**Hand-over after the visit to the plant-hire firm**

They hire to solar farms and barn-roof installers and want a radio-controlled robot that drives over panels and brushes them with water. Their customers wash by hand from lifts, slowly. Hirers are untrained and rough, so the depot must be able to turn a unit round between hires.

- **Volume and cost:** 400 a year, works cost below €4,000.
- **Output:** 1,200 m² an hour.
- **Van rack:** each bay is 1,700 x 520 x 250 mm.
- **Mass:** 45 kg at most, lifted by two people, one at each end.
- **Site:** modules up to 2.3 m long, slopes to 15 degrees, gaps up to 20 mm and steps up to 5 mm between modules. Average pressure on a flat module below 20 kPa.
- **Edges:** it must stop itself before it drives off the glass. It must also wash the outermost strip, and stay put on the slope when its supply is cut.
- **Water:** their bowser gives 6 l/min at 3 bar through 10 mm tube.
- **Hose boom:** theirs weighs 3 kg and ends in a 15 mm flat tongue with a 6 mm pin. It must swing freely. A snagged hose pulls down with 100 N, 0.5 m out, in any direction; nothing may break and the robot may not go over.
- **Power:** their chargers are 24 V. Full-load draw is 390 W, and a charge must last 1.2 hours at that rate. Hirers swap the battery on site without tools.
- **Cleaning and repair:** it gets hosed down after each hire (IPX5). The depot wants a worn brush changed in 15 minutes with hand keys.

We have our own machining, welding, sheet-metal and paint shops, and regular suppliers of castings, mouldings, rubber, pressings, extrusions, electronics and drive parts.

# The design

## What the site asks of it

I size for the 45 kg limit plus the 3 kg boom. Climbing 15 degrees takes 48 x 9.81 x sin 15° = 122 N. A snagged hose puts 100 N x 0.5 m = 50 N m into its mounting, and the boom's own 3 kg, at half its length, adds 7. Lifting is taken at twice the weight, 883 N.

## Getting across the glass

| Option | Result at the brief's limits |
|---|---|
| Carriage riding on the edges of the row | Must span 2.3 m; the rack allows 1.7 m |
| Four wheels, 60 mm wide | Each needs a footprint 98 mm long to stay at 20 kPa |
| Two rubber tracks, steered by speed difference | 248 mm of contact each; chosen |

The tracks are 60 mm wide, with 13 mm of tread in every 16. Their middles are 860 mm apart, well inboard, so the brush can overhang the array by up to 136 mm, with the outer track sensors still over glass, and wash the last strip.

## One brush, as wide as the rack allows

A second 130 mm roller would take the 467 mm depth to about 600 mm, against 520 mm. One roller, 1,320 mm long, runs ahead of the tracks. At 18.6 m/min it sweeps 1,473 m²/h, or 1,361 m²/h with 100 mm of overlap. The rest is for turning and half-speed edge passes.

The head is rigid, and its 35 mm bristles follow the modules. It slides on both end plates by 10 mm up or down, moved 0.8 mm a turn by an M5 screw at each end, then clamped. Motor and belt ride with it, so belt tension stays as set.

## Torque at the tracks and brush

**Tracks.** The 28-tooth drive wheel has a pitch radius of 35.7 mm. Slope plus an assumed 30 N of bristle drag is 152 N, or 2.7 N m a track. Turning on the spot adds about 27 N a track at a friction of 0.8. Each 80 W motor with a 36:1 gearbox gives 7 N m at 83 rpm. Grip gives out first: at a friction of 0.42, 48 kg holds 191 N. A spring-applied brake on each motor holds 14 N m; the slope needs 2.2.

The motor shaft carries one side of the drive wheel and a 6001 bearing on a stub axle the other. Both motors sit at the rear, balancing the head.

**Brush.** 30 N at 65 mm radius is 2.0 N m; the 150 W motor gives 2.6 at 500 rpm. It lies under the deck and drives through a 15 mm toothed belt at 1:1, which keeps the head short.

## Knowing where the glass ends

Ten ultrasonic sensors look down. A missing echo counts as no glass, so a cut lead also stops the robot. It stops after 25 mm without glass, which passes the 20 mm gaps. From 0.31 m/s downhill at 15 degrees, with 30 ms of delay and a friction of 0.42, it needs 25 + 9.3 + 33.3 = 68 mm. The two nose sensors look 140 mm ahead of the idlers.

The other eight flank the tracks at front and rear. The front four lead the idlers by only about 15 mm. The best placed rear ones look 7 mm behind the drive axles, so in reverse, at half speed, the tracks run 25 + 4.7 + 8.3 - 7 = 31 mm past an edge before they stand. Two nose wheels, 6 mm above the glass and 80 mm ahead of the idlers, carry the front if an opening passes between the nose sensors.

## A frame for two handles and a snagged hose

Two 30 x 30 x 3 mm tubes run the full length, and crossbars take the handles straight into them. With the whole lifting load in the middle, the weakest section, at a pair of screw holes, sees 142 N m / 1,857 mm³ = 77 MPa; 6063-T6 yields at 170 or more.

The boom's post turns in two 6002 bearings 38 mm apart. 57 N m / 38 mm is 1.5 kN on each, against a static rating of 2.85 kN. Its 15 mm journal sees 174 MPa; 6061-T6 yields at about 240. A 6 mm plate, bonded under the deck and bolted to both tubes, carries it.

## Water, battery and leads

Eight fan nozzles of 0.65 l/min use 5.2 l/min. At 165 mm pitch, each about 245 mm wide on the glass, they wet 1,400 mm.

A 24 V, 20 Ah pack holds 480 Wh. Pack and controller share a gasketed bay between the tubes. The pack lifts out through a latched hatch after one plug and four thumb screws. Outside leads use M12 sockets in the bay's end walls, and those to the robot's ends pass above the tracks.

## Making 400 a year for €4,000

The cost aim rules out injection moulds and press dies for the large shapes. An injection tool at an assumed €20,000 adds €50 a robot in its first year, for the belt cover alone. So sheet is cut and bent, round pieces are turned, and repeats are shared: one axle serves idlers and road rollers.

| Pieces | Material | Process and what it asks |
|---|---|---|
| Deck, hood, bay, track plates | 5052-H32, 1.5 to 4 mm | Laser and brake; slots where bends add scatter |
| End plates, brush arms, motor slide | 5052-H32, 3 to 8 mm | Laser-cut flat; clamped faces of plates and arms masked from paint |
| Frame tubes, brush core | 6063-T6 | Sawn and drilled; constant section |
| Track wheels, spray bar | 6061-T6, 6063-T6 | Sawn from extruded profile |
| Road rollers, bearing caps, core plugs, post and its two housings | 6061-T6 | Turned |
| Axles, drive hubs, brush stubs | Stainless 303 | Turned |
| Belt cover | ASA | Vacuum-formed; 3 degrees of draft |
| Gaskets | EPDM foam | Die-cut |

Motors, bearings, tracks, belt, tufted sleeve, battery, sensors, latch, hinge and nozzles are bought.

## Building it and turning it round at the depot

1. Tubes, crossbars, nose wheels, end plates and side sensors make the frame.
2. The fitted bay drops between the tubes. Each complete track unit bolts on from below with four M6 screws.
3. The deck, with post and hatch, is screwed down from below.
4. The head is hung, shimmed and clamped; belt drive and cover follow.

To change the brush, take out eight screws, with 38 mm of room for the key, slide the idle stub back 8 mm and drop the roller. Belt, bearings and height setting stay as they are.

## Check against the brief

| Target | Verdict |
|---|---|
| €4,000 | Not costed, which takes suppliers' quotes before release; served by sheet and turned parts, the formed cover and shared axles |
| 1,200 m²/h | 1,361 before turning; to be tested. With two edge passes at half speed, 15 passes average 1,361 x 15/17 = 1,201, with no time left to turn, so arrays of 15 passes or fewer miss it: are theirs wider? Narrower ones call for faster track gearing |
| Rack 1,700 x 520 x 250 mm | Met before the tail feet and rear sensors are added: 1,508 x 467 x 225 with the head raised |
| 45 kg | Estimated at 35 kg; to be weighed |
| 20 kPa on a flat module | Met, averaged over both tracks with the boom: 373 N / 24,180 mm² = 15.4 kPa at the estimated 35 kg, and 19.5 kPa at the 45 kg limit |
| 15 degrees | Motors and brakes suffice; wet grip to be tested |
| Gaps 20 mm, steps 5 mm | Gaps met if crossed within 36 degrees of square, as 25 mm without glass stops it, and missed otherwise (can their drivers keep to that? Otherwise each sensor needs a partner that looks across the gap); steps pass 1 mm under the nose wheels, to be tested |
| Stops at edges | Forward 68 mm of 140 mm, to be tested wet; missed in reverse, where the tracks overrun by about 31 mm though the robot stays on: all four rear sensors must look more than 25 + 4.7 + 8.3 = 38 mm behind the tail feet named below, so that these keep glass under them |
| Washes the outer strip | Met: up to 136 mm overhang, at half speed with one nose sensor muted |
| Water 6 l/min | Met: 5.2 at 3 bar, through a 10 mm push-in elbow |
| Boom and snagged hose | Tongue and pin fit, 15 in a 16 mm slot and 6 in a 6.6 mm hole; strength met for a single pull, but fatigue at the journal's sharp shoulder has to be worked out, and may ask for a radius or a steel post; free swing missed with a level boom; stability missed by estimate when climbing 15 degrees, see below |
| 24 V, 390 W, 1.2 h | Missed once the pack has faded by 2.5 per cent, as 480 / 390 = 1.23 h when new; it takes a 25 Ah pack, 600 / 390 = 1.54 h. Built as densely as this one, that fills 3.55 l, or 100 mm of height at 150 x 236 mm, and the hatch leaves about 90: a denser pack or a deeper bay has to be worked out. Lithium iron phosphate needs 24 V chargers made for it: are theirs? |
| Battery without tools | Met |
| IPX5; brush in 15 minutes | To be tested |

These points stay open, each with what it needs:

- A level boom meets the water inlet on the hood. Only a boom that rises clear of it swings freely. A steep rise tips the robot sooner on a slope, so it needs a post slot that holds the boom just clear of the inlet, to be worked out from their boom's depth. The aerial, 80 mm from the post, is 30 mm high and ends 14 mm under the boom's pin; a 62 mm one would stand 18 mm above the pin and force a steeper rise. The short one's radio range is to be tested.
- With the boom ahead and its own 3 kg counted, about 74 N on the level, or 37 N facing 15 degrees downhill, pitches the robot four degrees onto its nose wheels, bending the bristles by 8 mm. It goes over only at about 217 N on the level and 146 N downhill. These figures rest on an estimated centre of mass, to be measured before release. To the side, 100 N acts only 55 mm outside the tracks and can't tip it.
- With the boom trailing uphill at 15 degrees, it rears at about 106 N, or 92 N once the boom's own 3 kg is counted at half its length. That falls short of the 100 N case. Two rubber tail feet must catch it behind the drive axles and grip there; their reach has to be worked out with the boom raised and, together with the rear sensors behind them, within the 53 mm of depth that the rack leaves.
- When the nose wheels or tail feet carry load, pressure on the glass exceeds the flat-module figure. Wheels and feet must be wider unless their modules are rated for it: are they? A step above 6 mm under a nose wheel unloads that track.
- The motor fuses are reached only by lifting the deck. For a quick turn-round between hires they must move within reach of the hatch.

The tail feet, rear sensors, boom slot, larger pack and moved motor fuses aren't in the model below yet. I won't release it without all five.

design.py (build123d, millimetres) builds the pieces and their assembly, and ends with product, the parts list, where each made piece names the folder of its shop programs. Its other words: bodies: what moves as one, the first standing still; joins: how the copies of a body hold; joints: a tree, each at 0 in the pose drawn; holds_by: the pair that keeps a setting, or hand, or load; stops: copies that meet at the end of a range; couples: gears, screws, belts and cables; rolls: how it runs on the floor; cables: drawn only; order: each copy with the way it comes from, and how far; show: about six seconds of the product at work; along: threaded on before the wire is fixed; yearly: how many are made in a year; spec: the ratings, loads, sizes and flows of such a product; drives: what moves each axis; tools: tool points with their payload. Part 1 of 4:

FILE: design.py
"""Radio-controlled solar panel cleaning crawler: two rubber tracks, one wet roller brush.

The brush leads at -x, the deck runs along y, and the glass lies at z = 0.
"""
import math

from build123d import *


# Deck
LENGTH, WIDTH = 1450, 300
DECK_Z, SKIRT_Z = 156, 86  # heights over the glass
SHEET, BEND_R = 2, 2
RELIEF = BEND_R + SHEET + 1  # where two bends meet in a corner
RIB_H, RIB_FOOT, RIB_TOP, SHOULDER_R = 10, 111, 118, 20
END_T, END_LEG_Z, END_GAP = 6, 20, 0.4
HALF, SKIN = LENGTH / 2, LENGTH / 2 - END_T
UNDER_Z = DECK_Z - SHEET
DECK_PATH = [(-WIDTH / 2, SKIRT_Z), (-WIDTH / 2, DECK_Z + RIB_H), (-RIB_TOP, DECK_Z + RIB_H), (-RIB_FOOT, DECK_Z)]
DECK_PATH += [(-x, z) for x, z in reversed(DECK_PATH)]
DECK_RADII = [SHOULDER_R - SHEET, *[BEND_R] * 4, SHOULDER_R - SHEET]
HANDLE_Y, HANDLE_SPAN, HANDLE_H, HANDLE_OVAL, HANDLE_R = 690, 135, 50, (16, 26), 16
POWER_AT, STOP_AT, AERIAL_AT = (68, -620), (68, -656), (52, -95)
POWER_D, STOP_D, SMA_D = 19, 12, 6.35
AERIAL_FOOT, AERIAL_H = 14, 30  # it ends below the floor of the post's slot, so that a level hose boom passes over it
POWER_RING = (11.5, 13, 0.3)  # sunk ring in the power button's cap
POWER_DEEP, STOP_DEEP = 30, 18
M8_STUB, M8_PLUG = 7, (11, 22, 20)  # IEC 61076-2-104 plug and its angled socket
SCRIBE = (0.4, 0.3)  # fine line along the deck's middle
CLEAR = {3: 3.4, 4: 4.5, 5: 5.5, 6: 6.6, 8: 9, 10: 11}  # ISO 273 medium
WIDE = {4: 5, 5: 6.5, 6: 7}  # for holes whose place depends on bends
SINK = 2.24  # ISO 10642 head, in diameters
EDGE = 0.5  # lead-in chamfer

# Frame
TUBE, TUBE_WALL, TUBE_X = 30, 3, 124
BAR_W, BAR_T, BAR_L = 20, 12, 2 * TUBE_X + TUBE
TUBE_TOP = UNDER_Z - BAR_T
TUBE_Z, TUBE_UNDER = TUBE_TOP - TUBE / 2, TUBE_TOP - TUBE
PLUG, PLUG_L, PLUG_TAP = 23, 45, 17
HEAD_WAY = 12  # passes the head of an M6 cap screw
PLUG_Z = TUBE_TOP - TUBE_WALL - PLUG / 2
RIVET_NUT_HOLE, RIVET_NUT_HEAD, RIVET_NUT_L = 9, 10, 14.5  # M6, reduced head

# Hatch
LID_W, LID_L, LID_T, LID_Y, LID_R, LID_GAP = 222, 294, 4, 183, 5, 6.5
LID_Z = DECK_Z + LID_GAP
OPENING_W, OPENING_L, OPENING_Y, OPENING_R = 192, 240, 194, 8
LID_SEAL_W, LID_SEAL_T = 7, 10
LID_FRAME, LID_FRAME_T, LID_FRAME_RIM, LID_FRAME_Y = (164, 182, 14), 1.5, 12, 179
HINGE_L, HINGE_LEAF, KNUCKLES, KNUCKLE_D, HINGE_Y, HINGE_Z = 220, 23.5, 11, 5.6, 34.5, DECK_Z + LID_GAP / 2
HINGE_PAD, HINGE_SPINE = 100, (3.2, 7.5)
HINGE_ROW, HINGE_SCREWS, HINGE_STUDS, LEAF_T = 14.5, (-35, 0, 35), (-88, -62, 62, 88), 1.5
LID_OPEN, WASHER_T = 116, 0.8
LATCH_Y, LATCH_L, LATCH_W, LATCH_PIVOT = 297, 104, 28, 33
LATCH_LOCK_X, LATCH_LOCK_D, LATCH_LOCK_H = 46, 6.5, 7
LATCH_BODY, LATCH_SCREWS = (86, 16), (-28, -2)
LATCH_CAM_T, LATCH_RAMP = 5, (8, 4)
SCRIBED = [(END_GAP - SKIN, LID_Y - LID_L / 2), (LID_Y + LID_L / 2, SKIN - END_GAP)]

# Hose post
POST_AT, POST_D, POST_TOP = (52, -15), 32, 55
POST_BASE_D, POST_BASE_H, POST_COLLAR = 52, 20, (38, 2)
POST_SLOT, POST_SLOT_DEEP, POST_SLOT_END, POST_PIN_DOWN = 16, 22, 3, 11
POST_PCD, POST_PILOT, POST_SEAT_Z, POST_LIP_D, POST_TAP, POST_GAP = 40, 26, 6, 33, 9, 0.5
POST_RECESS, POST_SEAL_T = (49.5, 1), 1.5
POST_RING, POST_LAND_D, POST_GROOVE_D, POST_GROOVE = (30, 1.5), 32.2, 30.6, (17, 19)  # O-ring 30 x 1.5 and its groove
FOOT_H, FOOT_BORE = 24, 21
POST_PLATE_T, POST_PLATE_W, POST_PLATE_WAIST = 6, 270, 224
POST_PLATE_BEAMS, BOARD_WINDOW = [(-256, -212), (-62, 76), (286, 374)], (-236, -62)  # each from one y to another
POST_HOLE, POST_SEAT_EDGE, FOOT_DOWN = POST_PILOT + 0.5, 0.3, SHEET + POST_PLATE_T
POST_PLATE_Z, LATCH_CAM_Z = DECK_Z - FOOT_DOWN, -(LID_T + LID_GAP + FOOT_DOWN)

# Bay for battery and controller
BAY_W, BAY_L, BAY_Y, BAY_Z, BAY_RIM_X, BAY_GAP = 200, 580, 50, 32, 136, 0.5
BAY_RIM_Y = BAY_L / 2 + 20
BAY_SCREW_YS = (-228, -46, 60, 306)
BAY_SCREWS = [(s * TUBE_X, y) for s in (-1, 1) for y in BAY_SCREW_YS]
RIM_SLOT = (11, WIDE[6])  # each rim may lie 2.5 to either side, after the four bends between them
BUSH_D, BUSH_L = 18, POST_PLATE_Z - (TUBE_TOP + SHEET)
CLINCH_SHANK, CLINCH_BODY = (8.7, 0.9), (11, 4)  # self-clinching nut M6
BAY_SEAL_W, BAY_SEAL_T, BEAD = 8, 6, 8
DRAIN_D, DRAINS = 12, [(-s * 75, BAY_Y + s * (BAY_L / 2 - 18)) for s in (-1, 1)]
BATTERY, BATTERY_Y, BATTERY_SOCKET = (150, 220, 86), OPENING_Y, (-55, -35)
BATTERY_NECK, BATTERY_PLUG = 11, (20, 22, 15, 22)  # the plug: across, high, height and reach of its outlet
TRAY_W, TRAY_H, PILLAR_X, PILLAR_Y, PILLAR_H = 186, 20, 81, 80, 90
PILLARS = [(s * PILLAR_X, BATTERY_Y + e * PILLAR_Y) for e in (-1, 1) for s in (-1, 1)]
CLAMP_BAR, PAD = (178, 25, 4), (140, 25, 6)
TRAY_Z = BAY_Z + 2 * SHEET
BOARD, BOARD_R, BOARD_Y, BOARD_LIFT = (170, 180, 1.6), 3, -50, 20  # the fuse is within reach of the hatch
VOLTS, PEAK_AMPS, BRAKE_AMPS, FUSE_AMPS = 24, {"brush": 14.4, "near": 8, "far": 8}, 0.2, 35
MOTOR_FUSE_AMPS = {"brush": 15, "near": 7.5, "far": 7.5}
FUSE_AT, FUSE_PEG = (-45, 62.6), 2.4  # the peg of the ATO fuse's holder
BOARD_Z = BAY_Z + SHEET + BOARD_LIFT
BOARD_HOLES = [(x, y) for x in (-78, 78) for y in (-83, -8, 83)] + [(-12, -83), (32, -83), (0, 3), (-26, 83)]
SENSORS = [f"{end} {name}" for end in ("near", "far") for name in ("nose", "front", "rear")]  # the front and rear leads fork at their plugs, to a sensor on each side of the track
SOCKETS = {
    "battery": (-54, 80), "brush motor": (-44, -80), "near motor": (10, -80), "far motor": (54, -80),
    "brush encoder": (21, 82), "near encoder": (40, 82), "far encoder": (60, 82), "power button": (-10, 82), "stop button": (6, 82),
    "aerial": (60, 66), **{name: (77, 3.5 + 13.7 * k) for k, name in enumerate(SENSORS)},
}
PORT_D, PORT_PITCH, LEAD_Z, PORT_DROP = 16, 19, 125, 33  # M12 panel sockets to IEC 61076-2 on an M16 x 1.5 neck
PORT_IN, PORT_OUT, PORT_PLUG_L = 11, 9, 38
FAR_PORT_Z, PLUG_KNEE, PLUG_LEG = BAY_Z + 20, 21, 30  # the far plugs are angled and sit low, where fingers reach them from below
LANES = [PORT_PITCH * (k - 4) for k in range(9)]
NEAR_LEADS = ("near nose", "near front", "brush encoder", "brush motor", "near motor", "near encoder", "stop button", "power button", "near rear")
FAR_LEADS = ("far nose", "far front", "far motor", "far encoder", "far rear")
PORTS = {  # lead: x, end of the bay, z
    **{name: (x, -1, LEAD_Z - PORT_DROP * (k % 2)) for k, (name, x) in enumerate(zip(NEAR_LEADS, LANES))},
    **{name: (x, 1, FAR_PORT_Z) for name, x in zip(FAR_LEADS, LANES[::2])},
}
POWER_LEAD, SIGNAL_LEAD, TIE_HOLE = 7, 5, 5

# Gear motors, bearings and keys
GEARBOX_D, CAN_D, PILOT_D, PILOT_H, MOTOR_PCD, ENCODER_L = 56, 54, 32, 3, 44, 22
SHAFT_D, SHAFT_L, KEY, KEY_L, KEY_FROM, KEY_DEEP, KEY_HUB = 12, 32, 4, 25, 4, 2.5, 1.8  # DIN 6885 key 4 x 4
KEYWAY = KEY - 0.02  # P9
TRACK_MOTOR, BRUSH_MOTOR = (58, 114), (44, 106)  # lengths of gearbox and motor; the track motor's includes its brake
B6001, B6002 = (12, 28, 8, 17.1), (15, 32, 9, 20.4)  # bore, outside, width, inner ring
GROOVE_D, STUB_GROOVE_D, GROOVE_W, COLLAR_D = 11.5, 14.3, 1.1, 16  # DIN 471 grooves for 12 and 15 mm shafts
SLIP, PRESS = 0.02, 0.008  # f6 under a free inner ring, k5 under a pressed one
SEAT_PRESS = 0.02  # N7 in aluminium: it grips up to 74 C, and retaining compound holds the ring beyond
JOURNAL = SHAFT_D - SLIP

# Tracks
TRACK_Y, TRACK_W, TRACK_R, WHEELBASE = 430, 60, 42, 248
TRACK_X = 4  # the idlers run close behind the bristles, and the drive wheels under the rear frame tube, against the weight of a trailing hose
TRACK_PITCH, WHEEL_TEETH, TRACK_LAND = 8, 28, 0.69  # HTD 8M
TRACK_TOOTH = [(0.9, 3.2), (1.7, 2.6), (2.3, 1.5), (2.7, 0)]
WHEEL_R = WHEEL_TEETH * TRACK_PITCH / math.tau - TRACK_LAND
TOOTH_GAP, TOOTH_DEEP = 5.6, 3.6
GUIDE_W, GUIDE_H, GUIDE_GROOVE, WHEEL_GROOVE_D, ROLLER_GROOVE_D = 8, 5.5, 9, 58, 38
WHEEL_CORE, WHEEL_BORE, WHEEL_VOIDS, WHEEL_VOID_R, WHEEL_VOID_W, WHEEL_VOID_ARC = 22, 24, 7, 22, 7, 24
ROLLER_D, ROLLER_X = 44, 56
ROLLER_Z = TRACK_R - WHEEL_R + TRACK_TOOTH[0][1] + ROLLER_D / 2
SEAT_Y, SEAT_D = TRACK_W / 2 - B6001[2], B6001[1] - SEAT_PRESS
PLATE_Y, PLATE_T, PLATE_R, PLATE_L, PLATE_Z, PLATE_CORNER = 37, 4, 5, 270, 12, 28
PLATE_FLANGE, PLATE_BOLT, PLATE_NOTCH = 39, 25, (180, 18)
CLEAT_L, CLEAT_SPAN, CLEAT_TAP, CLEAT_BOLT, CLEAT_HEAD_WAY = 30, 18, 12, 17, 10
TUBE_IN = TUBE_X - TUBE / 2
PLATE_OUT = PLATE_Y + PLATE_T
AXLE_TAP, STUB_AXLE_L, TAKE_UP, SPACER_L, SPACER_WALL = 15, 18, 5, 6.5, 1.5
HUB_L, HUB_COLLAR, HUB_PRESS, HUB_SCREW_Z = 28, (27.8, 14), 0.06, 3.5
CAM_R, CAM_T, CAM_PIN = 14, 3, 17.5
AXLES = [(TRACK_X - WHEELBASE / 2, TRACK_R), (TRACK_X - ROLLER_X, ROLLER_Z), (TRACK_X + ROLLER_X, ROLLER_Z)]
DRIVE = (TRACK_X + WHEELBASE / 2, TRACK_R)

# Nose wheels
#   They run 6 over the glass in the lanes of the nose sensors, clear of module frames and clamps, and take the load after four degrees of pitch: when the hose boom swings ahead, or the idlers pass an edge.
NOSE_WHEEL_D, NOSE_WHEEL_W, NOSE_WHEEL_GAP = 40, 14, 6
NOSE_AXLE = (-200, NOSE_WHEEL_GAP + NOSE_WHEEL_D / 2)
NOSE_ARM_T, NOSE_ARM_WALL, NOSE_ARM_NECK, NOSE_ARM_BOSS, NOSE_ARM_KNEE, NOSE_ARM_PLAY = 10, 7, 12, 11, 50, 0.4
NOSE_ARM_Y, NOSE_ARM_SCREWS = HANDLE_Y + BAR_W / 2, [(x, UNDER_Z - BAR_T / 2) for x in (-108, -90)]

# Edge sensors
#   All ten are ultrasonic, and report glass only while its echo comes from the right distance: a fouled face, like a cut lead, stops the robot.
#   Each stops the robot once it has run 25 without glass. The two nose sensors in the hood look down 140 ahead of the idlers and 228 outside the tracks.
#   The others look down 64 to each side of each track, at its front and rear. They see an opening that passes between the nose sensors, over which the nose wheels carry the front until the robot stands.
#   They also guard the way back, and the pass along an edge, on which the brush overhangs with one nose sensor muted; both go at half speed.
SENSOR_D, SENSOR_L, SENSOR_OUT = 18, 50, 28
SENSOR_HOLE, SENSOR_DROP = SENSOR_D + 0.3, 38
SHROUD_D, SHROUD_L, SHROUD_BORE, SHROUD_THREAD, SHROUD_KNURL = 22, 58, 19, 12, 16
SENSOR_ASIDE = TRACK_W / 2 + 64
SIDE_SENSOR_YS = (TRACK_Y + SENSOR_ASIDE, TRACK_Y - SENSOR_ASIDE)
BRACKET_W, BRACKET_FOOT, BRACKET_Z, BRACKET_SPAN = 32, 40, 78, 16
NOSE_X, NOSE_W, NOSE_Z, NOSE_SCREW_Z, NOSE_SPAN = 28, 80, 96, 111, 36

# Brush head
BRUSH_D, BRUSH_X, BELT_SPAN = 130, -232, 130
BRUSH_Z, MOTOR_X = BRUSH_D / 2, BRUSH_X + BELT_SPAN
SHIM_T, SHIM_W = 1, 16
HEAD_HALF = HALF + SHIM_T
HOOD_T, HOOD_Z, HOOD_TOP, HOOD_FRONT, HOOD_BACK, HOOD_SLOPE = 1.5, DECK_Z + 35, (-242, -192), -264, -159, 55
HOOD_LIP, HOOD_FLARE, HOOD_TAIL_Z, LIP_SCREW, TAIL_SCREWS = 33, 15, 106, 24, (116, 144)
BRUSH_AT = Vector(BRUSH_X, BRUSH_Z)
HOOD_KNEE = Vector(HOOD_FRONT, HOOD_Z - (HOOD_TOP[0] - HOOD_FRONT) * math.tan(math.radians(HOOD_SLOPE)))
DOWN_LIP, OFF_LIP = Vector(0, -1).rotate(Axis.Z, -HOOD_FLARE), Vector(-1, 0).rotate(Axis.Z, -HOOD_FLARE)
HOOD_PATH = [tuple(Vector(p) - BRUSH_AT)[:2] for p in [
    HOOD_KNEE + DOWN_LIP * HOOD_LIP, HOOD_KNEE, (HOOD_TOP[0], HOOD_Z), (HOOD_TOP[1], HOOD_Z), (HOOD_BACK, HOOD_Z - HOOD_BACK + HOOD_TOP[1]), (HOOD_BACK, HOOD_TAIL_Z)]]
HOOD_SCREWS = [(HOOD_KNEE + DOWN_LIP * LIP_SCREW - BRUSH_AT, OFF_LIP)] + [(Vector(HOOD_BACK, z) - BRUSH_AT, Vector(1, 0)) for z in TAIL_SCREWS]
HOOD_END_T, HOOD_TAP, HOOD_WINDOW = 10, 9, (22, 9, 5)
ARM_T, ARM_R, FORK_END, FAR_ARM_END = 8, 42, 144, 135
HEIGHT_X, HEIGHT_LUG, HEIGHT_LUG_SPAN, HEIGHT_WASHER = -112, (30, 10, 10), 20, (5.3, 10, 1)
EAR_W, EAR_TOP, EAR_TAP, EAR_WINDOW = 20, 67, 10, (8, 16)
FORK_W, ARM_HOLE = 58, 26
CAP_D, CAP_T, CAP_PCD, CAP_BORE, CAP_RELIEF = 58, 7, 44, 20, 27
CAP_PLAY = 0.1  # the cap's nose stops short of the bearing, so that the arm screws clamp the hood end
CLAMP_X, CLAMP_Z, LIFT, LIFT_SLOT, NOTCH_W, STRIP, KEY_HOLE = -141, 26, 10, 6.4, 62, (12, 68, 6), 7
CORE_D, CORE_WALL, SLEEVE_D, TUFT_RINGS, TUFTS = 50, 2, 60, 38, 18
ROLLER_L, FLANGE_T, STUB_PCD, STUB_NECK, SPIGOT, FLOAT, SLIDE_BACK = 1320, 6, 34, 19, (20, 3), 1.5, 8
CORE_PLUG_L, CORE_COLLAR, CORE_PIN, CORE_PIN_AT, CORE_TAP = 34, 4, 6, 24, 13
STUB_SET = HEAD_HALF - ROLLER_L / 2  # leaves 38 for a key over the stub screws
CORE_L = ROLLER_L - 2 * CORE_COLLAR
STUB_L = STUB_SET + ARM_T + SHAFT_L
SLIDE_T, SLIDE_TRAVEL, SLIDE_PILLARS = 3, 3, [(x, z) for x in (45, 110) for z in (-30, 30)]
LUG, LUG_AT, LUG_SCREWS, JACK_Z, JACK_L = (14, 30, 7), (165, 27), (-8, 0.5), 35.5, 35
BELT_PITCH, PULLEY_TEETH, BELT_W, BELT_LAND, BELT_BACK = 5, 24, 15, 0.57, 1.17  # HTD 5M
BELT_TOOTH = [(0.58, 1.94), (1.07, 1.6), (1.43, 0.97), (1.7, 0)]
PULLEY_L, PULLEY_HUB, PULLEY_FLANGE, PULLEY_SET = 28, (27, 8), (42, 1.5), 3.5
COVER_PILLAR, COVER_WALL, COVER_GAP, COVER_R, COVER_DRAFT = 30, 3.6, 0.8, 5, 3  # draft
COVER_H = COVER_PILLAR + COVER_WALL - COVER_GAP
SPRAY_AT, SPRAY_LEAN = (-252, 150), 10
SPRAY_FRONT, SPRAY_TOP, SPRAY_BACK, SPRAY_H, SPRAY_R, SPRAY_BORE, SPRAY_TAP = 11, 8, 10, 20, 3, 8.5, 18
SPRAY_HOLE, PIN_D, PIN_L, PIN_HOLE, SPRAY_PIN = 10.2, 3, 16, 9, (6.5, 6.5)  # the pins set the bar's lean and take the hose's pull
NOZZLES, NOZZLE_PITCH, NOZZLE_SEAT, NOZZLE_DIP = 8, 165, 9.5, 35  # the fans clear the bristles by 9 and meet the glass 170 ahead of the brush, each 245 wide
NOZZLE_NOTCH = (24, 14)
NOZZLE_WAY = Vector(-1, 0, 0).rotate(Axis.Y, -NOZZLE_DIP)
SPRAY_L = 2 * (HEAD_HALF - HOOD_END_T)
G18, G14, NIPPLE_H = 9.73, 13.16, 26  # ISO 228 G1/8 and G1/4
ELBOW_TUBE, ELBOW_BODY, ELBOW_HEX_H, ELBOW_AXIS_H, ELBOW_REACH, ELBOW_ORIFICE = 10, 18, 5.5, 16.5, 27, 7
NOZZLE_YS = [(k - (NOZZLES - 1) / 2) * NOZZLE_PITCH for k in range(NOZZLES)]

UP, DOWN = (0, 0, 1), (0, 0, -1)
ON = (Align.CENTER, Align.CENTER, Align.MIN)
BELOW = (Align.CENTER, Align.CENTER, Align.MAX)
SIDES = (-1, 1)


def aim(at, way, x_dir=None):
    """A place whose z axis points along way."""
    return Location(Plane(at, x_dir or ((0, 1, 0) if abs(way[0]) > 0.9 else (1, 0, 0)), way))


def bolt_circle(d, count=4):
    return [(d / 2 * math.cos(a), d / 2 * math.sin(a)) for a in [math.tau * (k + 0.5) / count for k in range(count)]]


def corner(sketch, point):
    return sketch.vertices().sort_by_distance((*point, 0))[0]


def rims(part, *circles):
    """The circular edges about the z axis with these (diameter, z)."""
    return [e for e in part.edges().filter_by(GeomType.CIRCLE) if any(abs(2 * e.radius - d) + (e.arc_center - Vector(0, 0, z)).length < 0.01 for d, z in circles)]


def beside(path, t):
    """The corners of the line that runs t to the right of path."""
    normals = [(Vector(b) - Vector(a)).normalized().cross(Vector(UP)) for a, b in zip(path, path[1:])]
    return [tuple(Vector(p) + (m + n) * t / (1 + m.dot(n)))[:2] for p, m, n in zip(path, normals[:1] + normals, normals + normals[-1:])]


def turns_right(path):
    return [(Vector(b) - Vector(a)).cross(Vector(c) - Vector(b)).Z < 0 for a, b, c in zip(path, path[1:], path[2:])]


def bent(path, t, radii):
    """Section of a bent sheet that lies to the right of path, with these inside radii."""
    back = beside(path, t)
    with BuildSketch() as section:
        Polygon(*back, *reversed(path), align=None)
        for front, behind, right, r in zip(path[1:], back[1:], turns_right(path), radii):
            fillet(corner(section, front), r + t * right)
            fillet(corner(section, behind), r + t * (not right))
    return section.sketch


def stepped(start, *steps):
    """Half section of a turned shape about z: from start, each step is (diameter, z where it ends)."""
    points = [(0, start)]
    for d, z in steps:
        points += [(d / 2, points[-1][1]), (d / 2, z)]
    with BuildSketch(Plane.XZ) as section:
        Polygon(*points, (0, steps[-1][1]), align=None)
    return section.sketch


def drilled(d, depth, pilot, pilot_depth):
    """Half section of a blind tapped hole that goes down from z = 0, with the tap drill's point."""
    with BuildSketch(Plane.XZ) as section:
        Polygon((0, 0), (0, -pilot_depth - 0.3 * pilot), (pilot / 2, -pilot_depth), (pilot / 2, -depth), (d / 2, -depth), (d / 2, 0), align=None)
    return section.sketch


TAP_DRILL = {3: 2.5, 4: 3.3, 5: 4.2, 6: 5, 8: 6.8, 10: 8.5}
PITCH = {3: 0.5, 4: 0.7, 5: 0.8, 6: 1, 8: 1.25, 10: 1.5}


def tap_drill_depth(m, depth):
    return depth + math.ceil(2.5 * PITCH[m])


def tapped(m, depth):
    """The room of a blind metric thread."""
    with BuildPart() as hole:
        revolve(drilled(m, depth, TAP_DRILL[m], tap_drill_depth(m, depth)), Axis.Z)
    return hole.part


# Deck and frame

def make_deck():
    with BuildPart() as deck:
        extrude(Plane.XZ * bent(DECK_PATH, SHEET, DECK_RADII), SKIN - END_GAP, both=True)
        with BuildSketch(Plane.XY.offset(DECK_Z)):
            with Locations((0, OPENING_Y)):
                RectangleRounded(OPENING_W, OPENING_L, OPENING_R)
            with Locations(*[(s * HANDLE_SPAN / 2, e * HANDLE_Y) for s in SIDES for e in SIDES]):
                Circle(CLEAR[8] / 2)
            for at, d in ((POWER_AT, POWER_D + 0.2), (STOP_AT, STOP_D + 0.2), (AERIAL_AT, SMA_D + 0.15), (POST_AT, POST_HOLE)):
                with Locations(at):
                    Circle(d / 2)
            with Locations(*POST_PLATE_HOLES):
                Circle(CLEAR[4] / 2)
        extrude(amount=-SHEET, mode=Mode.SUBTRACT)
        with BuildSketch(Plane.XY.offset(DECK_Z)):
            for start, end in SCRIBED:
                with Locations((0, (start + end) / 2)):
                    Rectangle(SCRIBE[0], end - start)
        extrude(amount=-SCRIBE[1], mode=Mode.SUBTRACT)
    return deck.part


HEIGHT_LUG_SCREWS = [(HEIGHT_X + s * HEIGHT_LUG_SPAN / 2, DECK_Z - HEIGHT_LUG[2] / 2) for s in SIDES]


def end_plate(near):
    """Closes the deck flush with its ribs; the brush head slides on its leg, which is left bare of paint."""
    with BuildPart() as plate:
        with BuildSketch() as outline:
            leg = [(MOTOR_X, SKIRT_Z), (MOTOR_X - NOTCH_W / 2, END_LEG_Z), (-WIDTH / 2, END_LEG_Z)]
            Polygon(*reversed(DECK_PATH[1:] + leg), align=None)
            for point, right, r in zip(DECK_PATH[1:], turns_right(DECK_PATH), DECK_RADII):
                fillet(corner(outline, point), r + SHEET * right)
            if near:
                with Locations((MOTOR_X, (BRUSH_Z + LIFT) / 2)):
                    SlotCenterToCenter(BRUSH_Z + LIFT, NOTCH_W, rotation=90, mode=Mode.SUBTRACT)  # way for the brush motor
            fillet([corner(outline, p) for p in (DECK_PATH[-1], *leg)], 3)
            with Locations(*[(CLAMP_X, BRUSH_Z + s * CLAMP_Z) for s in SIDES]):
                SlotOverall(2 * LIFT + 6, LIFT_SLOT, rotation=90, mode=Mode.SUBTRACT)
            with Locations(*HEIGHT_LUG_SCREWS):
                Circle(4 / 2, mode=Mode.SUBTRACT)
        extrude(amount=END_T)
        with Locations(*[aim((s * TUBE_X, PLUG_Z, END_T * near), UP if near else DOWN) for s in SIDES]):
            CounterSinkHole(CLEAR[8] / 2, SINK * 4, counter_sink_angle=90)
    return plate.part


def make_near_end_plate():
    return end_plate(True)


def make_far_end_plate():
    return end_plate(False)


def make_height_lug():
    """The brush head hangs from it by a screw, which moves it 0.8 a turn; a thin nut, bonded on under the lug, lets the screw push as well as pull."""
    with BuildPart() as lug:
        Box(*HEIGHT_LUG, align=BELOW)
        Hole(WIDE[5] / 2)
        with Locations(*[aim((s * HEIGHT_LUG_SPAN / 2, 0, -HEIGHT_LUG[2] / 2), (0, 1, 0)) for s in SIDES]):
            Hole(CLEAR[4] / 2)
    return lug.part


TRACK_BOLT_YS = [e * TRACK_Y + s * (PLATE_Y + PLATE_BOLT) for e in SIDES for s in SIDES]
CLEAT_YS = (TRACK_BOLT_YS[0], TRACK_BOLT_YS[-1])
TRACK_BOLTS = [(x, y) for y in TRACK_BOLT_YS for x in (-TUBE_X, TUBE_IN - CLEAT_BOLT if y in CLEAT_YS else TUBE_X)]
RIVET_NUTS = [(x, y) for x, y in TRACK_BOLTS if abs(x) == TUBE_X]
CLEAT_Z, CLEAT_SCREW_YS = TUBE_UNDER + PLUG / 2, [y + s * CLEAT_SPAN / 2 for y in CLEAT_YS for s in SIDES]
BRACKET_YS = [e * y + k * BRACKET_SPAN / 2 for y in SIDE_SENSOR_YS for e in SIDES for k in SIDES]

# Place along the tube, the way that its wall faces, and the hole there. The bay screws go in from below, to bear on the upper wall. Either side takes the sensor brackets.
TUBE_HOLES = [(y, way, d) for y in BAY_SCREW_YS for way, d in ((UP, WIDE[6]), (DOWN, HEAD_WAY))] + [(e * HANDLE_Y, UP, CLEAR[6]) for e in SIDES]
CLEAT_HOLES = [(y, s, d) for y in CLEAT_SCREW_YS for s, d in zip(SIDES, (CLEAR[5], CLEAT_HEAD_WAY))]  # the heads pass the outer wall and bear on the inner one
TUBE_TAPS = [(y, (s, 0, 0), 4) for s in SIDES for y in BRACKET_YS]


def make_frame_tube():
    with BuildPart() as tube:
        with BuildSketch(Plane.XZ):
            Rectangle(TUBE, TUBE)
            Rectangle(TUBE - 2 * TUBE_WALL, TUBE - 2 * TUBE_WALL, mode=Mode.SUBTRACT)
        extrude(amount=SKIN, both=True)
        for y, way, d in TUBE_HOLES + TUBE_TAPS:
            with Locations(aim(Vector(0, y, 0) + Vector(way) * TUBE / 2, way)):
                Hole(d / 2, TUBE_WALL)
        with Locations(*[aim((0, y, -TUBE / 2), DOWN) for y in TRACK_BOLT_YS]):
            CounterSinkHole(RIVET_NUT_HOLE / 2, RIVET_NUT_HEAD / 2, TUBE_WALL, 90)
        for y, s, d in CLEAT_HOLES:
            with Locations(aim((s * TUBE / 2, y, CLEAT_Z - TUBE_Z), (s, 0, 0))):
                Hole(d / 2, TUBE_WALL)
    return tube.part


def make_plate_cleat():  # takes a motor plate's rear bolt ahead of the motor, where a straight driver reaches it
    with BuildPart() as cleat:
        Box(PLUG, CLEAT_L, PLUG, align=(Align.MAX, Align.CENTER, Align.CENTER))
        with Locations(*[aim((0, s * CLEAT_SPAN / 2, 0), (1, 0, 0)) for s in SIDES]):
            add(tapped(5, CLEAT_TAP), mode=Mode.SUBTRACT)
        with Locations((-CLEAT_BOLT, 0)):
            Hole(6 / 2)
    return cleat.part


def make_tube_plug():
    with BuildPart() as plug:
        with BuildSketch(Plane.XZ):
            Rectangle(PLUG, PLUG)
        extrude(amount=-PLUG_L)
        with Locations(aim((0, 0, 0), (0, -1, 0))):
            add(tapped(8, PLUG_TAP), mode=Mode.SUBTRACT)
        with Locations((0, SKIN - HANDLE_Y)):
            Hole(6 / 2)
    return plug.part


def make_handle_bar():  # carries the handle's load into both tubes
    with BuildPart() as bar:
        Box(BAR_L, BAR_W, BAR_T, align=BELOW)
        with GridLocations(HANDLE_SPAN, 0, 2, 1):
            Hole(CLEAR[8] / 2)
        with GridLocations(2 * TUBE_X, 0, 2, 1):
            CounterSinkHole(CLEAR[6] / 2, SINK * 3, counter_sink_angle=90)
        with Locations(*[aim((x, 0, z - UNDER_Z), (0, 1, 0)) for x, z in NOSE_ARM_SCREWS]):
            Hole(4 / 2)
    return bar.part


def make_nose_arm():
    """Its eye grips the front frame tube; its neck passes between the deck's skirt and the brush motor."""
    half, (axle_x, axle_z), (screw_x, screw_z) = TUBE / 2 + NOSE_ARM_WALL, NOSE_AXLE, NOSE_ARM_SCREWS[-1]
    front, back, under, tab = -TUBE_X - half, -TUBE_X + half, TUBE_Z - half, BAR_T / 2 - 0.5
    neck = front + NOSE_ARM_NECK
    eye = [(front, screw_z + tab), (screw_x + tab, screw_z + tab), (screw_x + tab, screw_z - tab), (back, screw_z - tab), (back, under), (-TUBE_X, under)]
    leg = [(neck, under - NOSE_ARM_NECK), (neck, NOSE_ARM_KNEE), (axle_x + NOSE_ARM_BOSS, axle_z - NOSE_ARM_BOSS), (axle_x - NOSE_ARM_BOSS, axle_z - NOSE_ARM_BOSS),
           (axle_x - NOSE_ARM_BOSS, axle_z + NOSE_ARM_BOSS), (axle_x + NOSE_ARM_BOSS, axle_z + NOSE_ARM_BOSS), (front, SKIRT_Z - NOSE_ARM_NECK)]
    with BuildPart() as arm:
        with BuildSketch() as outline:
            Polygon(*reversed(eye + leg), align=None)
            fillet([corner(outline, p) for p in eye], 5)
            fillet([corner(outline, p) for p in leg], 10)
            with Locations((-TUBE_X, TUBE_Z)):
                Rectangle(TUBE + NOSE_ARM_PLAY, TUBE + NOSE_ARM_PLAY, mode=Mode.SUBTRACT)
            with Locations(*NOSE_ARM_SCREWS):
                Circle(CLEAR[4] / 2, mode=Mode.SUBTRACT)
            with Locations(NOSE_AXLE):
                Circle(CLEAR[6] / 2, mode=Mode.SUBTRACT)
        extrude(amount=NOSE_ARM_T / 2, both=True)
    return arm.part


def make_nose_wheel():
    with BuildPart() as wheel:
        with Locations((0, 0, (B6001[2] - NOSE_WHEEL_W) / 2)):
            add(ring(B6001[1] - 1, NOSE_WHEEL_D, NOSE_WHEEL_W))
        fillet(rims(wheel, *[(NOSE_WHEEL_D, (B6001[2] + s * NOSE_WHEEL_W) / 2) for s in SIDES]), 3)
        add(outer_ring(B6001))
    return wheel.part


def make_handle():
    top = HANDLE_H - HANDLE_OVAL[0] / 2
    with BuildPart() as handle:
        with BuildLine(Plane.XZ) as bow:
            FilletPolyline((-HANDLE_SPAN / 2, 0), (-HANDLE_SPAN / 2, top), (HANDLE_SPAN / 2, top), (HANDLE_SPAN / 2, 0), radius=HANDLE_R)
        with BuildSketch():
            with Locations((-HANDLE_SPAN / 2, 0)):
                Ellipse(HANDLE_OVAL[0] / 2, HANDLE_OVAL[1] / 2)
        sweep(path=bow.wire())
        with GridLocations(HANDLE_SPAN, 0, 2, 1):
            Hole(8 / 2, 16)
    return handle.part


# Hatch

def make_hatch():
    with BuildPart() as lid:
        with BuildSketch():
            RectangleRounded(LID_W, LID_L, LID_R)
            with Locations((0, LATCH_Y - LID_Y)):
                SlotOverall(LATCH_BODY[0] + 0.4, LATCH_BODY[1] + 0.4, mode=Mode.SUBTRACT)
            with Locations(*[(x, HINGE_Y + HINGE_ROW - LID_Y) for x in HINGE_STUDS]):
                Circle(3 / 2, mode=Mode.SUBTRACT)
        extrude(amount=LID_T)
    return lid.part


def make_hatch_frame():
    """A pan, bonded under the hatch by its rims: the two make a closed box, which the off-centre latch cannot twist."""
    x, y, deep = LID_FRAME[0] / 2, LID_FRAME[1] / 2, LID_FRAME[2]
    with BuildPart() as frame:
        for plane, half, run in ((Plane.XZ, x, y), (Plane.YZ, y, x)):
            side = [(half + LID_FRAME_RIM, deep - LID_FRAME_T), (half, deep - LID_FRAME_T), (half, 0)]
            extrude(plane * bent(side + [(-u, z) for u, z in reversed(side)], LID_FRAME_T, [BEND_R] * 4), run - RELIEF, both=True)
    return frame.part


def make_hatch_gasket():  # closed-cell EPDM, ASTM D1056 2A1 (14 to 35 kPa at a quarter squeezed), bonded to the deck; drawn free: the shut hatch squeezes it by 3.5
    with BuildPart() as gasket:
        with BuildSketch():
            RectangleRounded(OPENING_W + 2 * LID_SEAL_W + 2, OPENING_L + 2 * LID_SEAL_W + 2, OPENING_R + LID_SEAL_W + 1)
            RectangleRounded(OPENING_W + 2, OPENING_L + 2, OPENING_R + 1, mode=Mode.SUBTRACT)
        extrude(amount=LID_SEAL_T)
    return gasket.part


def knuckles(first_one, side):
    """Every other knuckle of the hinge, on the spine of its lower (-1) or upper (1) leaf."""
    pitch, count = HINGE_L / KNUCKLES, (KNUCKLES + 1 - first_one) // 2
    level, flat = side * (LID_GAP - LEAF_T) / 2, (Align.CENTER, Align.MIN, Align.CENTER)
    with BuildPart() as row:
        with GridLocations(2 * pitch, 0, count, 1):
            Cylinder(KNUCKLE_D / 2, pitch - 0.4, rotation=(0, 90, 0))
            with Locations((0, 0, level)):
                Box(pitch - 0.4, HINGE_SPINE[1], LEAF_T, align=flat)
        with Locations((0, HINGE_SPINE[0], level)):
            Box((2 * count - 1) * pitch - 0.4, HINGE_SPINE[1] - HINGE_SPINE[0], LEAF_T, align=flat)
    return row.part


def make_hinge_block():
    with BuildPart() as block:
        add(knuckles(1, -1))
        with Locations((0, HINGE_SPINE[1], -LID_GAP / 2)):
            Box(HINGE_PAD, HINGE_LEAF - HINGE_SPINE[1], LEAF_T, align=(Align.CENTER, Align.MIN, Align.MIN))
        with Locations((0, HINGE_ROW, -LID_GAP / 2)):
            Box(HINGE_PAD, 12, LID_GAP - 1, align=ON)
        Cylinder(1.55, HINGE_L, rotation=(0, 90, 0), mode=Mode.SUBTRACT)
        with Locations(*[(x, HINGE_ROW) for x in HINGE_SCREWS]):
            Hole(4 / 2)
    return block.part


def make_hinge_leaf():
    wing = (HINGE_L - HINGE_PAD) / 2 - 1
    with BuildPart() as leaf:
        add(knuckles(0, 1))
        Cylinder(1.5, HINGE_L - 0.4, rotation=(0, 90, 0))
        with Locations(*[(s * (HINGE_L - 0.4 - wing) / 2, HINGE_SPINE[1], LID_GAP / 2) for s in SIDES]):
            Box(wing, HINGE_LEAF - HINGE_SPINE[1], LEAF_T, align=(Align.CENTER, Align.MIN, Align.MAX))
        with Locations(*[(x, HINGE_ROW) for x in HINGE_STUDS]):
            Hole(CLEAR[3] / 2)
    return leaf.part


def make_latch_housing():
    with BuildPart() as housing:
        with BuildSketch():
            SlotOverall(LATCH_L, LATCH_W)
        extrude(amount=4)
        fillet(housing.edges().group_by(Axis.Z)[-1], 2.5)
        with BuildSketch():
            SlotOverall(*LATCH_BODY)
        extrude(amount=-9)
        with Locations((LATCH_LOCK_X, 0, LATCH_LOCK_H)):  # lock barrel and its keyway
            Cylinder(LATCH_LOCK_D / 2, LATCH_LOCK_H, align=BELOW)
            Box(1, 4, 3, mode=Mode.SUBTRACT)
        with Locations((LATCH_PIVOT, 0)):
            Hole(5.1)
        with Locations(*[(x, 0, -9) for x in LATCH_SCREWS]):
            Hole(4 / 2, 9)
    return housing.part


def make_latch_lever():
    with BuildPart() as lever:
        with BuildSketch(Plane.XY.offset(4)):
            with Locations((-LATCH_PIVOT, 0)):
                SlotOverall(84, 16)
        extrude(amount=4.5)
        fillet(lever.edges().group_by(Axis.Z)[-1], 2)
        with Locations((-16, 0, 8.5), (5, 0, 8.5)):
            Box(0.8, 20, 1.6, mode=Mode.SUBTRACT)  # seams of the release button
        with BuildSketch(Plane.XY.offset(8.5)):
            with Locations((-4, 0)):
                Ellipse(8, 5)
        extrude(amount=0.8)
        revolve(stepped(LATCH_CAM_Z, (10, 4)), Axis.Z)
        with Locations((0, 0, LATCH_CAM_Z)):
            Box(7, 7, LATCH_CAM_T - 0.1, align=BELOW)
            Hole(5 / 2, 7)
    return lever.part


def make_latch_cam():
    with BuildPart() as cam:
        with BuildSketch():
            with Locations((0, 11.5)):
                SlotOverall(43, 20, rotation=90)
        extrude(amount=-LATCH_CAM_T)
        top = cam.faces().sort_by(Axis.Z)[-1]
        chamfer(top.edges(), *LATCH_RAMP, reference=top)  # ramp that draws the hatch down
        Cylinder(7, LATCH_CAM_T, align=BELOW)
        Box(7.1, 7.1, LATCH_CAM_T, align=BELOW, mode=Mode.SUBTRACT)
    return cam.part


def make_latch_clamp():
    with BuildPart() as clamp:
        extrude(Plane.YZ * bent([(12, -LID_T), (12, -12), (-12, -12), (-12, -LID_T)], 2, [1, 1]), 22, both=True)
        with GridLocations(LATCH_SCREWS[1] - LATCH_SCREWS[0], 0, 2, 1):
            Hole(CLEAR[4] / 2, 20)
    return clamp.part


# Hose post

POST_SEAT_D, POST_JOURNAL = B6002[1] - SEAT_PRESS, B6002[0] - SLIP
POST_SEAT, POST_FOOT = POST_SEAT_Z + B6002[2], POST_BASE_H + POST_GAP
POST_CLIP_Z = -FOOT_DOWN - FOOT_H - POST_GAP
POST_TAIL = POST_CLIP_Z - 4
POST_PLATE_HOLES = [(POST_AT[0] + x, POST_AT[1] + y) for x, y in bolt_circle(POST_PCD)] + [(x, HINGE_Y + HINGE_ROW) for x in HINGE_SCREWS]
FOOT_SPIGOT = (POST_PILOT - 0.05, FOOT_DOWN + POST_SEAT_Z - 1)


def make_post_base():
    with BuildPart() as base:
        Cylinder(POST_BASE_D / 2, POST_BASE_H, align=ON)
        revolve(stepped(0, POST_RECESS, (POST_PILOT, POST_SEAT_Z), (POST_SEAT_D, POST_SEAT), (POST_LIP_D, POST_BASE_H)), Axis.Z, mode=Mode.SUBTRACT)
        chamfer(rims(base, (POST_BASE_D, POST_BASE_H), (POST_LIP_D, POST_BASE_H), (POST_PILOT, POST_RECESS[1])), EDGE)
        chamfer(rims(base, (POST_SEAT_D, POST_SEAT)), POST_SEAT_EDGE)
        with Locations(*[aim((*p, POST_RECESS[1]), DOWN) for p in bolt_circle(POST_PCD)]):
            add(tapped(4, POST_TAP), mode=Mode.SUBTRACT)
    return base.part


def make_post_foot():  # holds the lower bearing 38 under the upper one; its spigot centres it in the base
    with BuildPart() as foot:
        revolve(stepped(-FOOT_H, (POST_BASE_D, 0), FOOT_SPIGOT), Axis.Z)
        revolve(stepped(-FOOT_H, (POST_SEAT_D, B6002[2] - FOOT_H), (FOOT_BORE, FOOT_SPIGOT[1])), Axis.Z, mode=Mode.SUBTRACT)
        chamfer(rims(foot, (POST_BASE_D, -FOOT_H), (POST_SEAT_D, -FOOT_H), (POST_BASE_D, 0), FOOT_SPIGOT), EDGE)
        with Locations(*bolt_circle(POST_PCD)):
            Hole(CLEAR[4] / 2)
    return foot.part


def make_post_plate():
    """Bonded under the deck and bolted to both frame tubes: it carries the post, frames the hatch's opening, takes the latch's pull and backs both gaskets."""
    start, end = POST_PLATE_BEAMS[0][0], POST_PLATE_BEAMS[-1][1]
    with BuildPart() as plate:
        with BuildSketch() as outline:
            for wide, (y0, y1) in [(POST_PLATE_WAIST, (start, end))] + [(POST_PLATE_W, beam) for beam in POST_PLATE_BEAMS]:
                with Locations((0, (y0 + y1) / 2)):
                    Rectangle(wide, y1 - y0)
            fillet(outline.vertices(), OPENING_R)
            for y, long in ((OPENING_Y, OPENING_L), (sum(BOARD_WINDOW) / 2, BOARD_WINDOW[1] - BOARD_WINDOW[0])):
                with Locations((0, y)):
                    RectangleRounded(OPENING_W, long, OPENING_R, mode=Mode.SUBTRACT)
            for d, places in ((POST_HOLE, [POST_AT]), (CLEAR[4], POST_PLATE_HOLES), (CLINCH_SHANK[0], BAY_SCREWS)):
                with Locations(*places):
                    Circle(d / 2, mode=Mode.SUBTRACT)
        extrude(amount=POST_PLATE_T)
    return plate.part


def make_post_gasket():  # drawn free: the base squeezes it by a third
    with BuildPart() as gasket:
        with BuildSketch():
            Circle(POST_RECESS[0] / 2 - 0.25)
            Circle(POST_PILOT / 2 + 1, mode=Mode.SUBTRACT)
            with Locations(*bolt_circle(POST_PCD)):
                Circle(CLEAR[4] / 2, mode=Mode.SUBTRACT)
        extrude(amount=POST_SEAL_T)
    return gasket.part


def make_post_seal():  # drawn free: the base's lip squeezes it by a fifth
    with BuildPart() as seal:
        Torus(sum(POST_RING) / 2, POST_RING[1] / 2)
    return seal.part


def make_post():
    """The hose boom is pinned in its slot."""
    collar = POST_FOOT + POST_COLLAR[1]
    with BuildPart() as post:
        revolve(stepped(POST_TAIL, (POST_JOURNAL, POST_CLIP_Z - GROOVE_W), (STUB_GROOVE_D, POST_CLIP_Z), (POST_JOURNAL, POST_SEAT_Z), (B6002[0] + PRESS, POST_SEAT),
                        (STUB_NECK, POST_SEAT + POST_GAP), (POST_LAND_D, POST_GROOVE[0]), (POST_GROOVE_D, POST_GROOVE[1]), (POST_LAND_D, POST_FOOT), (POST_COLLAR[0], collar), (POST_D, POST_TOP)), Axis.Z)
        chamfer(rims(post, (POST_JOURNAL, POST_TAIL), (POST_COLLAR[0], collar), (POST_D, POST_TOP)), EDGE)
        with BuildSketch(Plane.XY.offset(POST_TOP)):
            with Locations((POST_SLOT_END - POST_D / 2, 0)):
                SlotCenterToCenter(POST_D, POST_SLOT)
        extrude(amount=-POST_SLOT_DEEP, mode=Mode.SUBTRACT)
        with Locations(aim((0, 0, POST_TOP - POST_PIN_DOWN), (0, -1, 0))):
            Hole(CLEAR[6] / 2)
    return post.part

# Bay

def make_bay():
    x, y, knee = BAY_W / 2, BAY_L / 2, BAY_Z + RELIEF
    with BuildPart() as bay:
        for plane, half, rim, floor, wall in ((Plane.XZ, x, BAY_RIM_X, y - RELIEF, y), (Plane.YZ, y, BAY_RIM_Y, x - RELIEF, x - SHEET - BAY_GAP)):
            extrude(plane * bent([(half, knee), (half, BAY_Z), (-half, BAY_Z), (-half, knee)], SHEET, [BEND_R] * 2), floor, both=True)
            for turn in (0, 180):
                extrude(Rot(Z=turn) * (plane * bent([(rim, TUBE_TOP), (half, TUBE_TOP), (half, knee)], SHEET, [BEND_R])), wall, both=True)
        with BuildSketch(Plane.XY.offset(TUBE_TOP)):  # the rim runs on round the corners
            RectangleRounded(2 * BAY_RIM_X, 2 * BAY_RIM_Y, 5)
            Rectangle(2 * (x + BEND_R), 2 * BAY_RIM_Y, mode=Mode.SUBTRACT)
            with GridLocations(0, BAY_RIM_Y + y + BEND_R, 1, 2):
                Rectangle(2 * (x + BEND_R - BAY_GAP), BAY_RIM_Y - y - BEND_R)
        extrude(amount=SHEET)
        with BuildSketch(Plane.XY.offset(TUBE_TOP)):
            with Locations(*[(u, v - BAY_Y) for u, v in BAY_SCREWS]):
                SlotOverall(*RIM_SLOT)
        extrude(amount=SHEET, mode=Mode.SUBTRACT)
        for d, places in ((3, [(u, BOARD_Y + v) for u, v in BOARD_HOLES]), (5, PILLARS), (DRAIN_D + 0.3, DRAINS)):
            with Locations(*[(u, v - BAY_Y, BAY_Z) for u, v in places]):
                Hole(d / 2, SHEET)
        with Locations(*[aim((u, end * y, z), (0, end, 0)) for u, end, z in PORTS.values()]):
            Hole(PORT_D / 2 + 0.15, SHEET)
    return bay.part


def make_seam_sealant(side):
    """A bead that closes one of the bay's corner seams, from the floor to the rim."""
    x, y = BAY_W / 2 - SHEET, BAY_L / 2 - SHEET
    with BuildPart() as bead:
        with BuildSketch(Plane.XY.offset(BAY_Z + SHEET)):
            Polygon((x, y), (x - BEAD, y), (x, y - BEAD), align=None)
        extrude(amount=TUBE_TOP - BAY_Z)
        with Locations((x - 2, y - 2, TUBE_TOP)):
            Box(BEAD, 2 * BEAD, SHEET, align=Align.MIN)
        add(make_bay(), mode=Mode.SUBTRACT)
        if side < 0:
            mirror(about=Plane.YZ, mode=Mode.REPLACE)
    return bead.part


def make_bay_gasket():  # drawn free: the bay's rim squeezes it by a third
    w, length = BAY_W + 2 * BEND_R, BAY_L + 2 * BEND_R
    with BuildPart() as gasket:
        with BuildSketch():
            RectangleRounded(w + 2 * BAY_SEAL_W, length + 2 * BAY_SEAL_W, BAY_SEAL_W + 2)
            RectangleRounded(w, length, 2, mode=Mode.SUBTRACT)
        extrude(amount=BAY_SEAL_T)
    return gasket.part


def make_battery_tray():
    y = BATTERY[1] / 2 + SHEET + 1.5
    with BuildPart() as tray:
        extrude(Plane.YZ * bent([(y, TRAY_H), (y, 0), (-y, 0), (-y, TRAY_H)], SHEET, [BEND_R] * 2), TRAY_W / 2, both=True)
        with BuildSketch():
            RectangleRounded(BATTERY[0] - 50, BATTERY[1] - 60, 10)
            with GridLocations(2 * PILLAR_X, 2 * PILLAR_Y, 2, 2):
                Circle(CLEAR[5] / 2)
        extrude(amount=SHEET, mode=Mode.SUBTRACT)
    return tray.part


def make_battery_bar():
    with BuildPart() as bar:
        with BuildSketch():
            RectangleRounded(*CLAMP_BAR[:2], 5)
            with GridLocations(2 * PILLAR_X, 0, 2, 1):
                Circle(CLEAR[5] / 2, mode=Mode.SUBTRACT)
        extrude(amount=CLAMP_BAR[2])
    return bar.part


def make_battery_pad():  # drawn free: the battery squeezes it by a third
    with BuildPart() as pad:
        with BuildSketch():
            RectangleRounded(*PAD[:2], 3)
        extrude(amount=-PAD[2])
    return pad.part


def make_battery():
    with BuildPart() as pack:
        Box(*BATTERY, align=ON)
        fillet(pack.edges(), 4)
        with Locations((*BATTERY_SOCKET, BATTERY[2])):
            Cylinder(16 / 2, BATTERY_NECK, align=ON)  # socket of its lead
        with Locations(*[(0, s * 30, BATTERY[2]) for s in SIDES]):
            Box(80, 22, 15, align=BELOW, mode=Mode.SUBTRACT)  # grips
    return pack.part


def make_battery_plug():  # lies under the hatch, and comes off before the pack is lifted
    d, high, outlet, reach = BATTERY_PLUG
    with BuildPart() as plug:
        Cylinder(d / 2, high, align=ON)
        fillet(rims(plug, (d, high)), 2)
        with Locations(aim((0, 0, outlet), (0, -1, 0))):
            Cylinder(5.5, reach, align=ON)
        Cylinder(16 / 2, BATTERY_NECK + 0.5, align=ON, mode=Mode.SUBTRACT)
    return plug.part


def make_controller_board():
    with BuildPart() as board:
        with BuildSketch():
            RectangleRounded(*BOARD[:2], BOARD_R)
            with Locations(*BOARD_HOLES):
                Circle(3.2 / 2, mode=Mode.SUBTRACT)
            with Locations(FUSE_AT):
                Circle(FUSE_PEG / 2, mode=Mode.SUBTRACT)
        extrude(amount=BOARD[2])
    return board.part


# Tracks

def track_plate(motor, far):
    """Side plate of a track unit: its inner face lies on y = 0, and its flange points to +y. Both motors sit at the rear, against the weight of the head."""
    way = -1 if motor else 1
    with BuildPart() as plate:
        extrude(Plane.YZ * bent([(0, PLATE_Z), (0, TUBE_UNDER), (PLATE_FLANGE, TUBE_UNDER)], PLATE_T, [PLATE_R]), PLATE_L / 2, both=True)
        fillet(plate.edges().filter_by(Axis.Y).group_by(Axis.Z)[0], PLATE_CORNER)
        with BuildSketch(Plane.XZ):  # tail round the drive wheel's axis
            with Locations((way * (DRIVE[0] - PLATE_CORNER / 2), TRACK_R)):
                SlotCenterToCenter(PLATE_CORNER, 2 * (TRACK_R - PLATE_Z))
        extrude(amount=-PLATE_T)
        if not motor:
            with BuildSketch(Plane.XZ):  # way for leads and fingers
                with Locations((0, TUBE_UNDER)):
                    RectangleRounded(PLATE_NOTCH[0], 2 * PLATE_NOTCH[1], 5)
            extrude(amount=-PLATE_FLANGE, mode=Mode.SUBTRACT)
        fillet(plate.edges().filter_by(Axis.Z).group_by(Axis.Y)[-1], 5)
        with BuildSketch(Plane.XZ):
            with Locations((way * AXLES[0][0], TRACK_R)):
                SlotCenterToCenter(2 * TAKE_UP, CLEAR[6])
            with Locations(*[(way * x, z) for x, z in AXLES[1:]]):
                Circle(CLEAR[6] / 2)
            with Locations((way * (AXLES[0][0] + CAM_PIN), TRACK_R)):
                Circle(4 / 2)
            with Locations((way * DRIVE[0], TRACK_R)):
                Circle((PILOT_D + 0.2 if motor else CLEAR[6]) / 2)
                if motor:
                    with Locations(*bolt_circle(MOTOR_PCD)):
                        Circle(CLEAR[5] / 2)
        extrude(amount=-PLATE_T, mode=Mode.SUBTRACT)
        with Locations(*[(way * x, PLATE_BOLT, TUBE_UNDER) for x in (-TUBE_X, TUBE_IN - CLEAT_BOLT if motor else TUBE_X)]):
            Hole(WIDE[6] / 2, PLATE_T)
        if motor:
            with Locations(*[(x, PLATE_BOLT, TUBE_UNDER) for x in LANES]):
                Hole(TIE_HOLE / 2, PLATE_T)
        if far:
            mirror(about=Plane.YZ, mode=Mode.REPLACE)
    return plate.part


def make_motor_plate():
    return track_plate(True, False)


def make_inner_plate():
    return track_plate(False, False)


def make_far_motor_plate():
    return track_plate(True, True)


def make_far_inner_plate():
    return track_plate(False, True)


def wheel_section():
    """Extruded pulley profile for an HTD 8M belt."""
    with BuildSketch() as section:
        Circle(WHEEL_R)
        with PolarLocations(WHEEL_R, WHEEL_TEETH):
            SlotOverall(2 * TOOTH_DEEP, TOOTH_GAP, mode=Mode.SUBTRACT)
        for k in range(WHEEL_VOIDS):
            with BuildLine(mode=Mode.PRIVATE) as spine:
                CenterArc((0, 0), WHEEL_VOID_R, 360 * k / WHEEL_VOIDS, WHEEL_VOID_ARC)
            SlotArc(spine.wire(), WHEEL_VOID_W, mode=Mode.SUBTRACT)
        Circle(WHEEL_CORE / 2, mode=Mode.SUBTRACT)
    return section.sketch


def wheel_bore():
    return stepped(-TRACK_W / 2, (SEAT_D, -SEAT_Y), (WHEEL_BORE, SEAT_Y), (SEAT_D, TRACK_W / 2))


def make_track_wheel():
    with BuildPart() as wheel:
        extrude(wheel_section(), TRACK_W / 2, both=True)
        with BuildSketch():
            Circle(TRACK_R)
            Circle(WHEEL_GROOVE_D / 2, mode=Mode.SUBTRACT)
        extrude(amount=GUIDE_GROOVE / 2, both=True, mode=Mode.SUBTRACT)
        revolve(wheel_bore(), Axis.Z, mode=Mode.SUBTRACT)
        chamfer(rims(wheel, *[(SEAT_D, s * TRACK_W / 2) for s in SIDES]), EDGE)
    return wheel.part


def make_road_roller():
    with BuildPart() as roller:
        revolve(stepped(-TRACK_W / 2, (ROLLER_D, -GUIDE_GROOVE / 2), (ROLLER_GROOVE_D, GUIDE_GROOVE / 2), (ROLLER_D, TRACK_W / 2)), Axis.Z)
        revolve(wheel_bore(), Axis.Z, mode=Mode.SUBTRACT)
        chamfer(rims(roller, *[(d, s * TRACK_W / 2) for s in SIDES for d in (ROLLER_D, SEAT_D)]), EDGE)
    return roller.part


def make_axle():
    with BuildPart() as axle:
        revolve(stepped(-PLATE_Y, (JOURNAL, -SEAT_Y), (COLLAR_D, SEAT_Y), (JOURNAL, PLATE_Y)), Axis.Z)
        chamfer(rims(axle, (JOURNAL, -PLATE_Y), (JOURNAL, PLATE_Y)), EDGE)
        with Locations(aim((0, 0, PLATE_Y), UP), aim((0, 0, -PLATE_Y), DOWN)):
            add(tapped(6, AXLE_TAP), mode=Mode.SUBTRACT)
    return axle.part


def make_axle_spacer():  # keeps a bearing from walking out of its wheel
    with BuildPart() as spacer:
        Cylinder(COLLAR_D / 2, SPACER_L, align=ON)
        Hole(COLLAR_D / 2 - SPACER_WALL)
    return spacer.part


STUB_COLLAR, STUB_SEAT = PLATE_Y - TRACK_W / 2, PLATE_Y - SEAT_Y


def make_stub_axle():
    with BuildPart() as axle:
        revolve(stepped(0, (COLLAR_D, STUB_COLLAR), (JOURNAL, STUB_SEAT), (GROOVE_D, STUB_SEAT + GROOVE_W), (JOURNAL, STUB_AXLE_L)), Axis.Z)
        chamfer(rims(axle, (COLLAR_D, 0), (JOURNAL, STUB_AXLE_L)), EDGE)
        Hole(6 / 2)
    return axle.part


def keyed_bore():
    with BuildSketch() as bore:
        Circle(SHAFT_D / 2)
        Rectangle(SHAFT_D / 2 + KEY_HUB, KEY, align=(Align.MIN, Align.CENTER))
    return bore.sketch


def make_drive_hub():  # knurled where it is pressed into the wheel; a set screw on the key holds it along the shaft
    with BuildPart() as hub:
        revolve(stepped(0, HUB_COLLAR, (WHEEL_BORE + HUB_PRESS, HUB_L)), Axis.Z)
        Hole(SHAFT_D / 2)
        chamfer(rims(hub, (HUB_COLLAR[0], 0), (SHAFT_D, 0), (WHEEL_BORE + HUB_PRESS, HUB_L)), EDGE)
        extrude(keyed_bore(), HUB_L, mode=Mode.SUBTRACT)
        with Locations(aim((0, 0, HUB_SCREW_Z), (1, 0, 0))):
            Cylinder(4 / 2, HUB_COLLAR[0], align=ON, mode=Mode.SUBTRACT)
    return hub.part


def make_snail_cam():  # turned against its pin, it pushes the idler out
    with BuildPart() as cam:
        with BuildSketch() as outline:
            with BuildLine():
                RadiusArc((TAKE_UP - CAM_R, 0), (CAM_R, 0), CAM_R - TAKE_UP / 2)
                RadiusArc((CAM_R, 0), (-TAKE_UP - CAM_R, 0), CAM_R + TAKE_UP / 2)
                Line((-TAKE_UP - CAM_R, 0), (TAKE_UP - CAM_R, 0))
            make_face()
            fillet([corner(outline, (s * TAKE_UP - CAM_R, 0)) for s in SIDES], 1.5)
            Circle(CLEAR[6] / 2, mode=Mode.SUBTRACT)
        extrude(amount=CAM_T)
    return cam.part


def sensor_angle(width, foot_z, screw_z, span, sensors):
    """Its leg lies on y = 0, and its foot points to +y, with a hole at each x of sensors."""
    with BuildPart() as bracket:
        extrude(Plane.YZ * bent([(BRACKET_FOOT, foot_z), (0, foot_z), (0, screw_z + 8)], SHEET, [BEND_R]), width / 2, both=True)
        fillet(bracket.edges().filter_by(Axis.Z).group_by(Axis.Y)[-1] + bracket.edges().filter_by(Axis.Y).group_by(Axis.Z)[-1], 4)
        with Locations(*[(x, SENSOR_OUT, foot_z) for x in sensors]):
            Hole(SENSOR_HOLE / 2, SHEET)
        with Locations(*[aim((s * span / 2, 0, screw_z), (0, 1, 0)) for s in SIDES]):
            Hole(CLEAR[4] / 2, SHEET)
    return bracket.part


def make_sensor_bracket():
    return sensor_angle(BRACKET_W, BRACKET_Z, TUBE_Z, BRACKET_SPAN, [0])
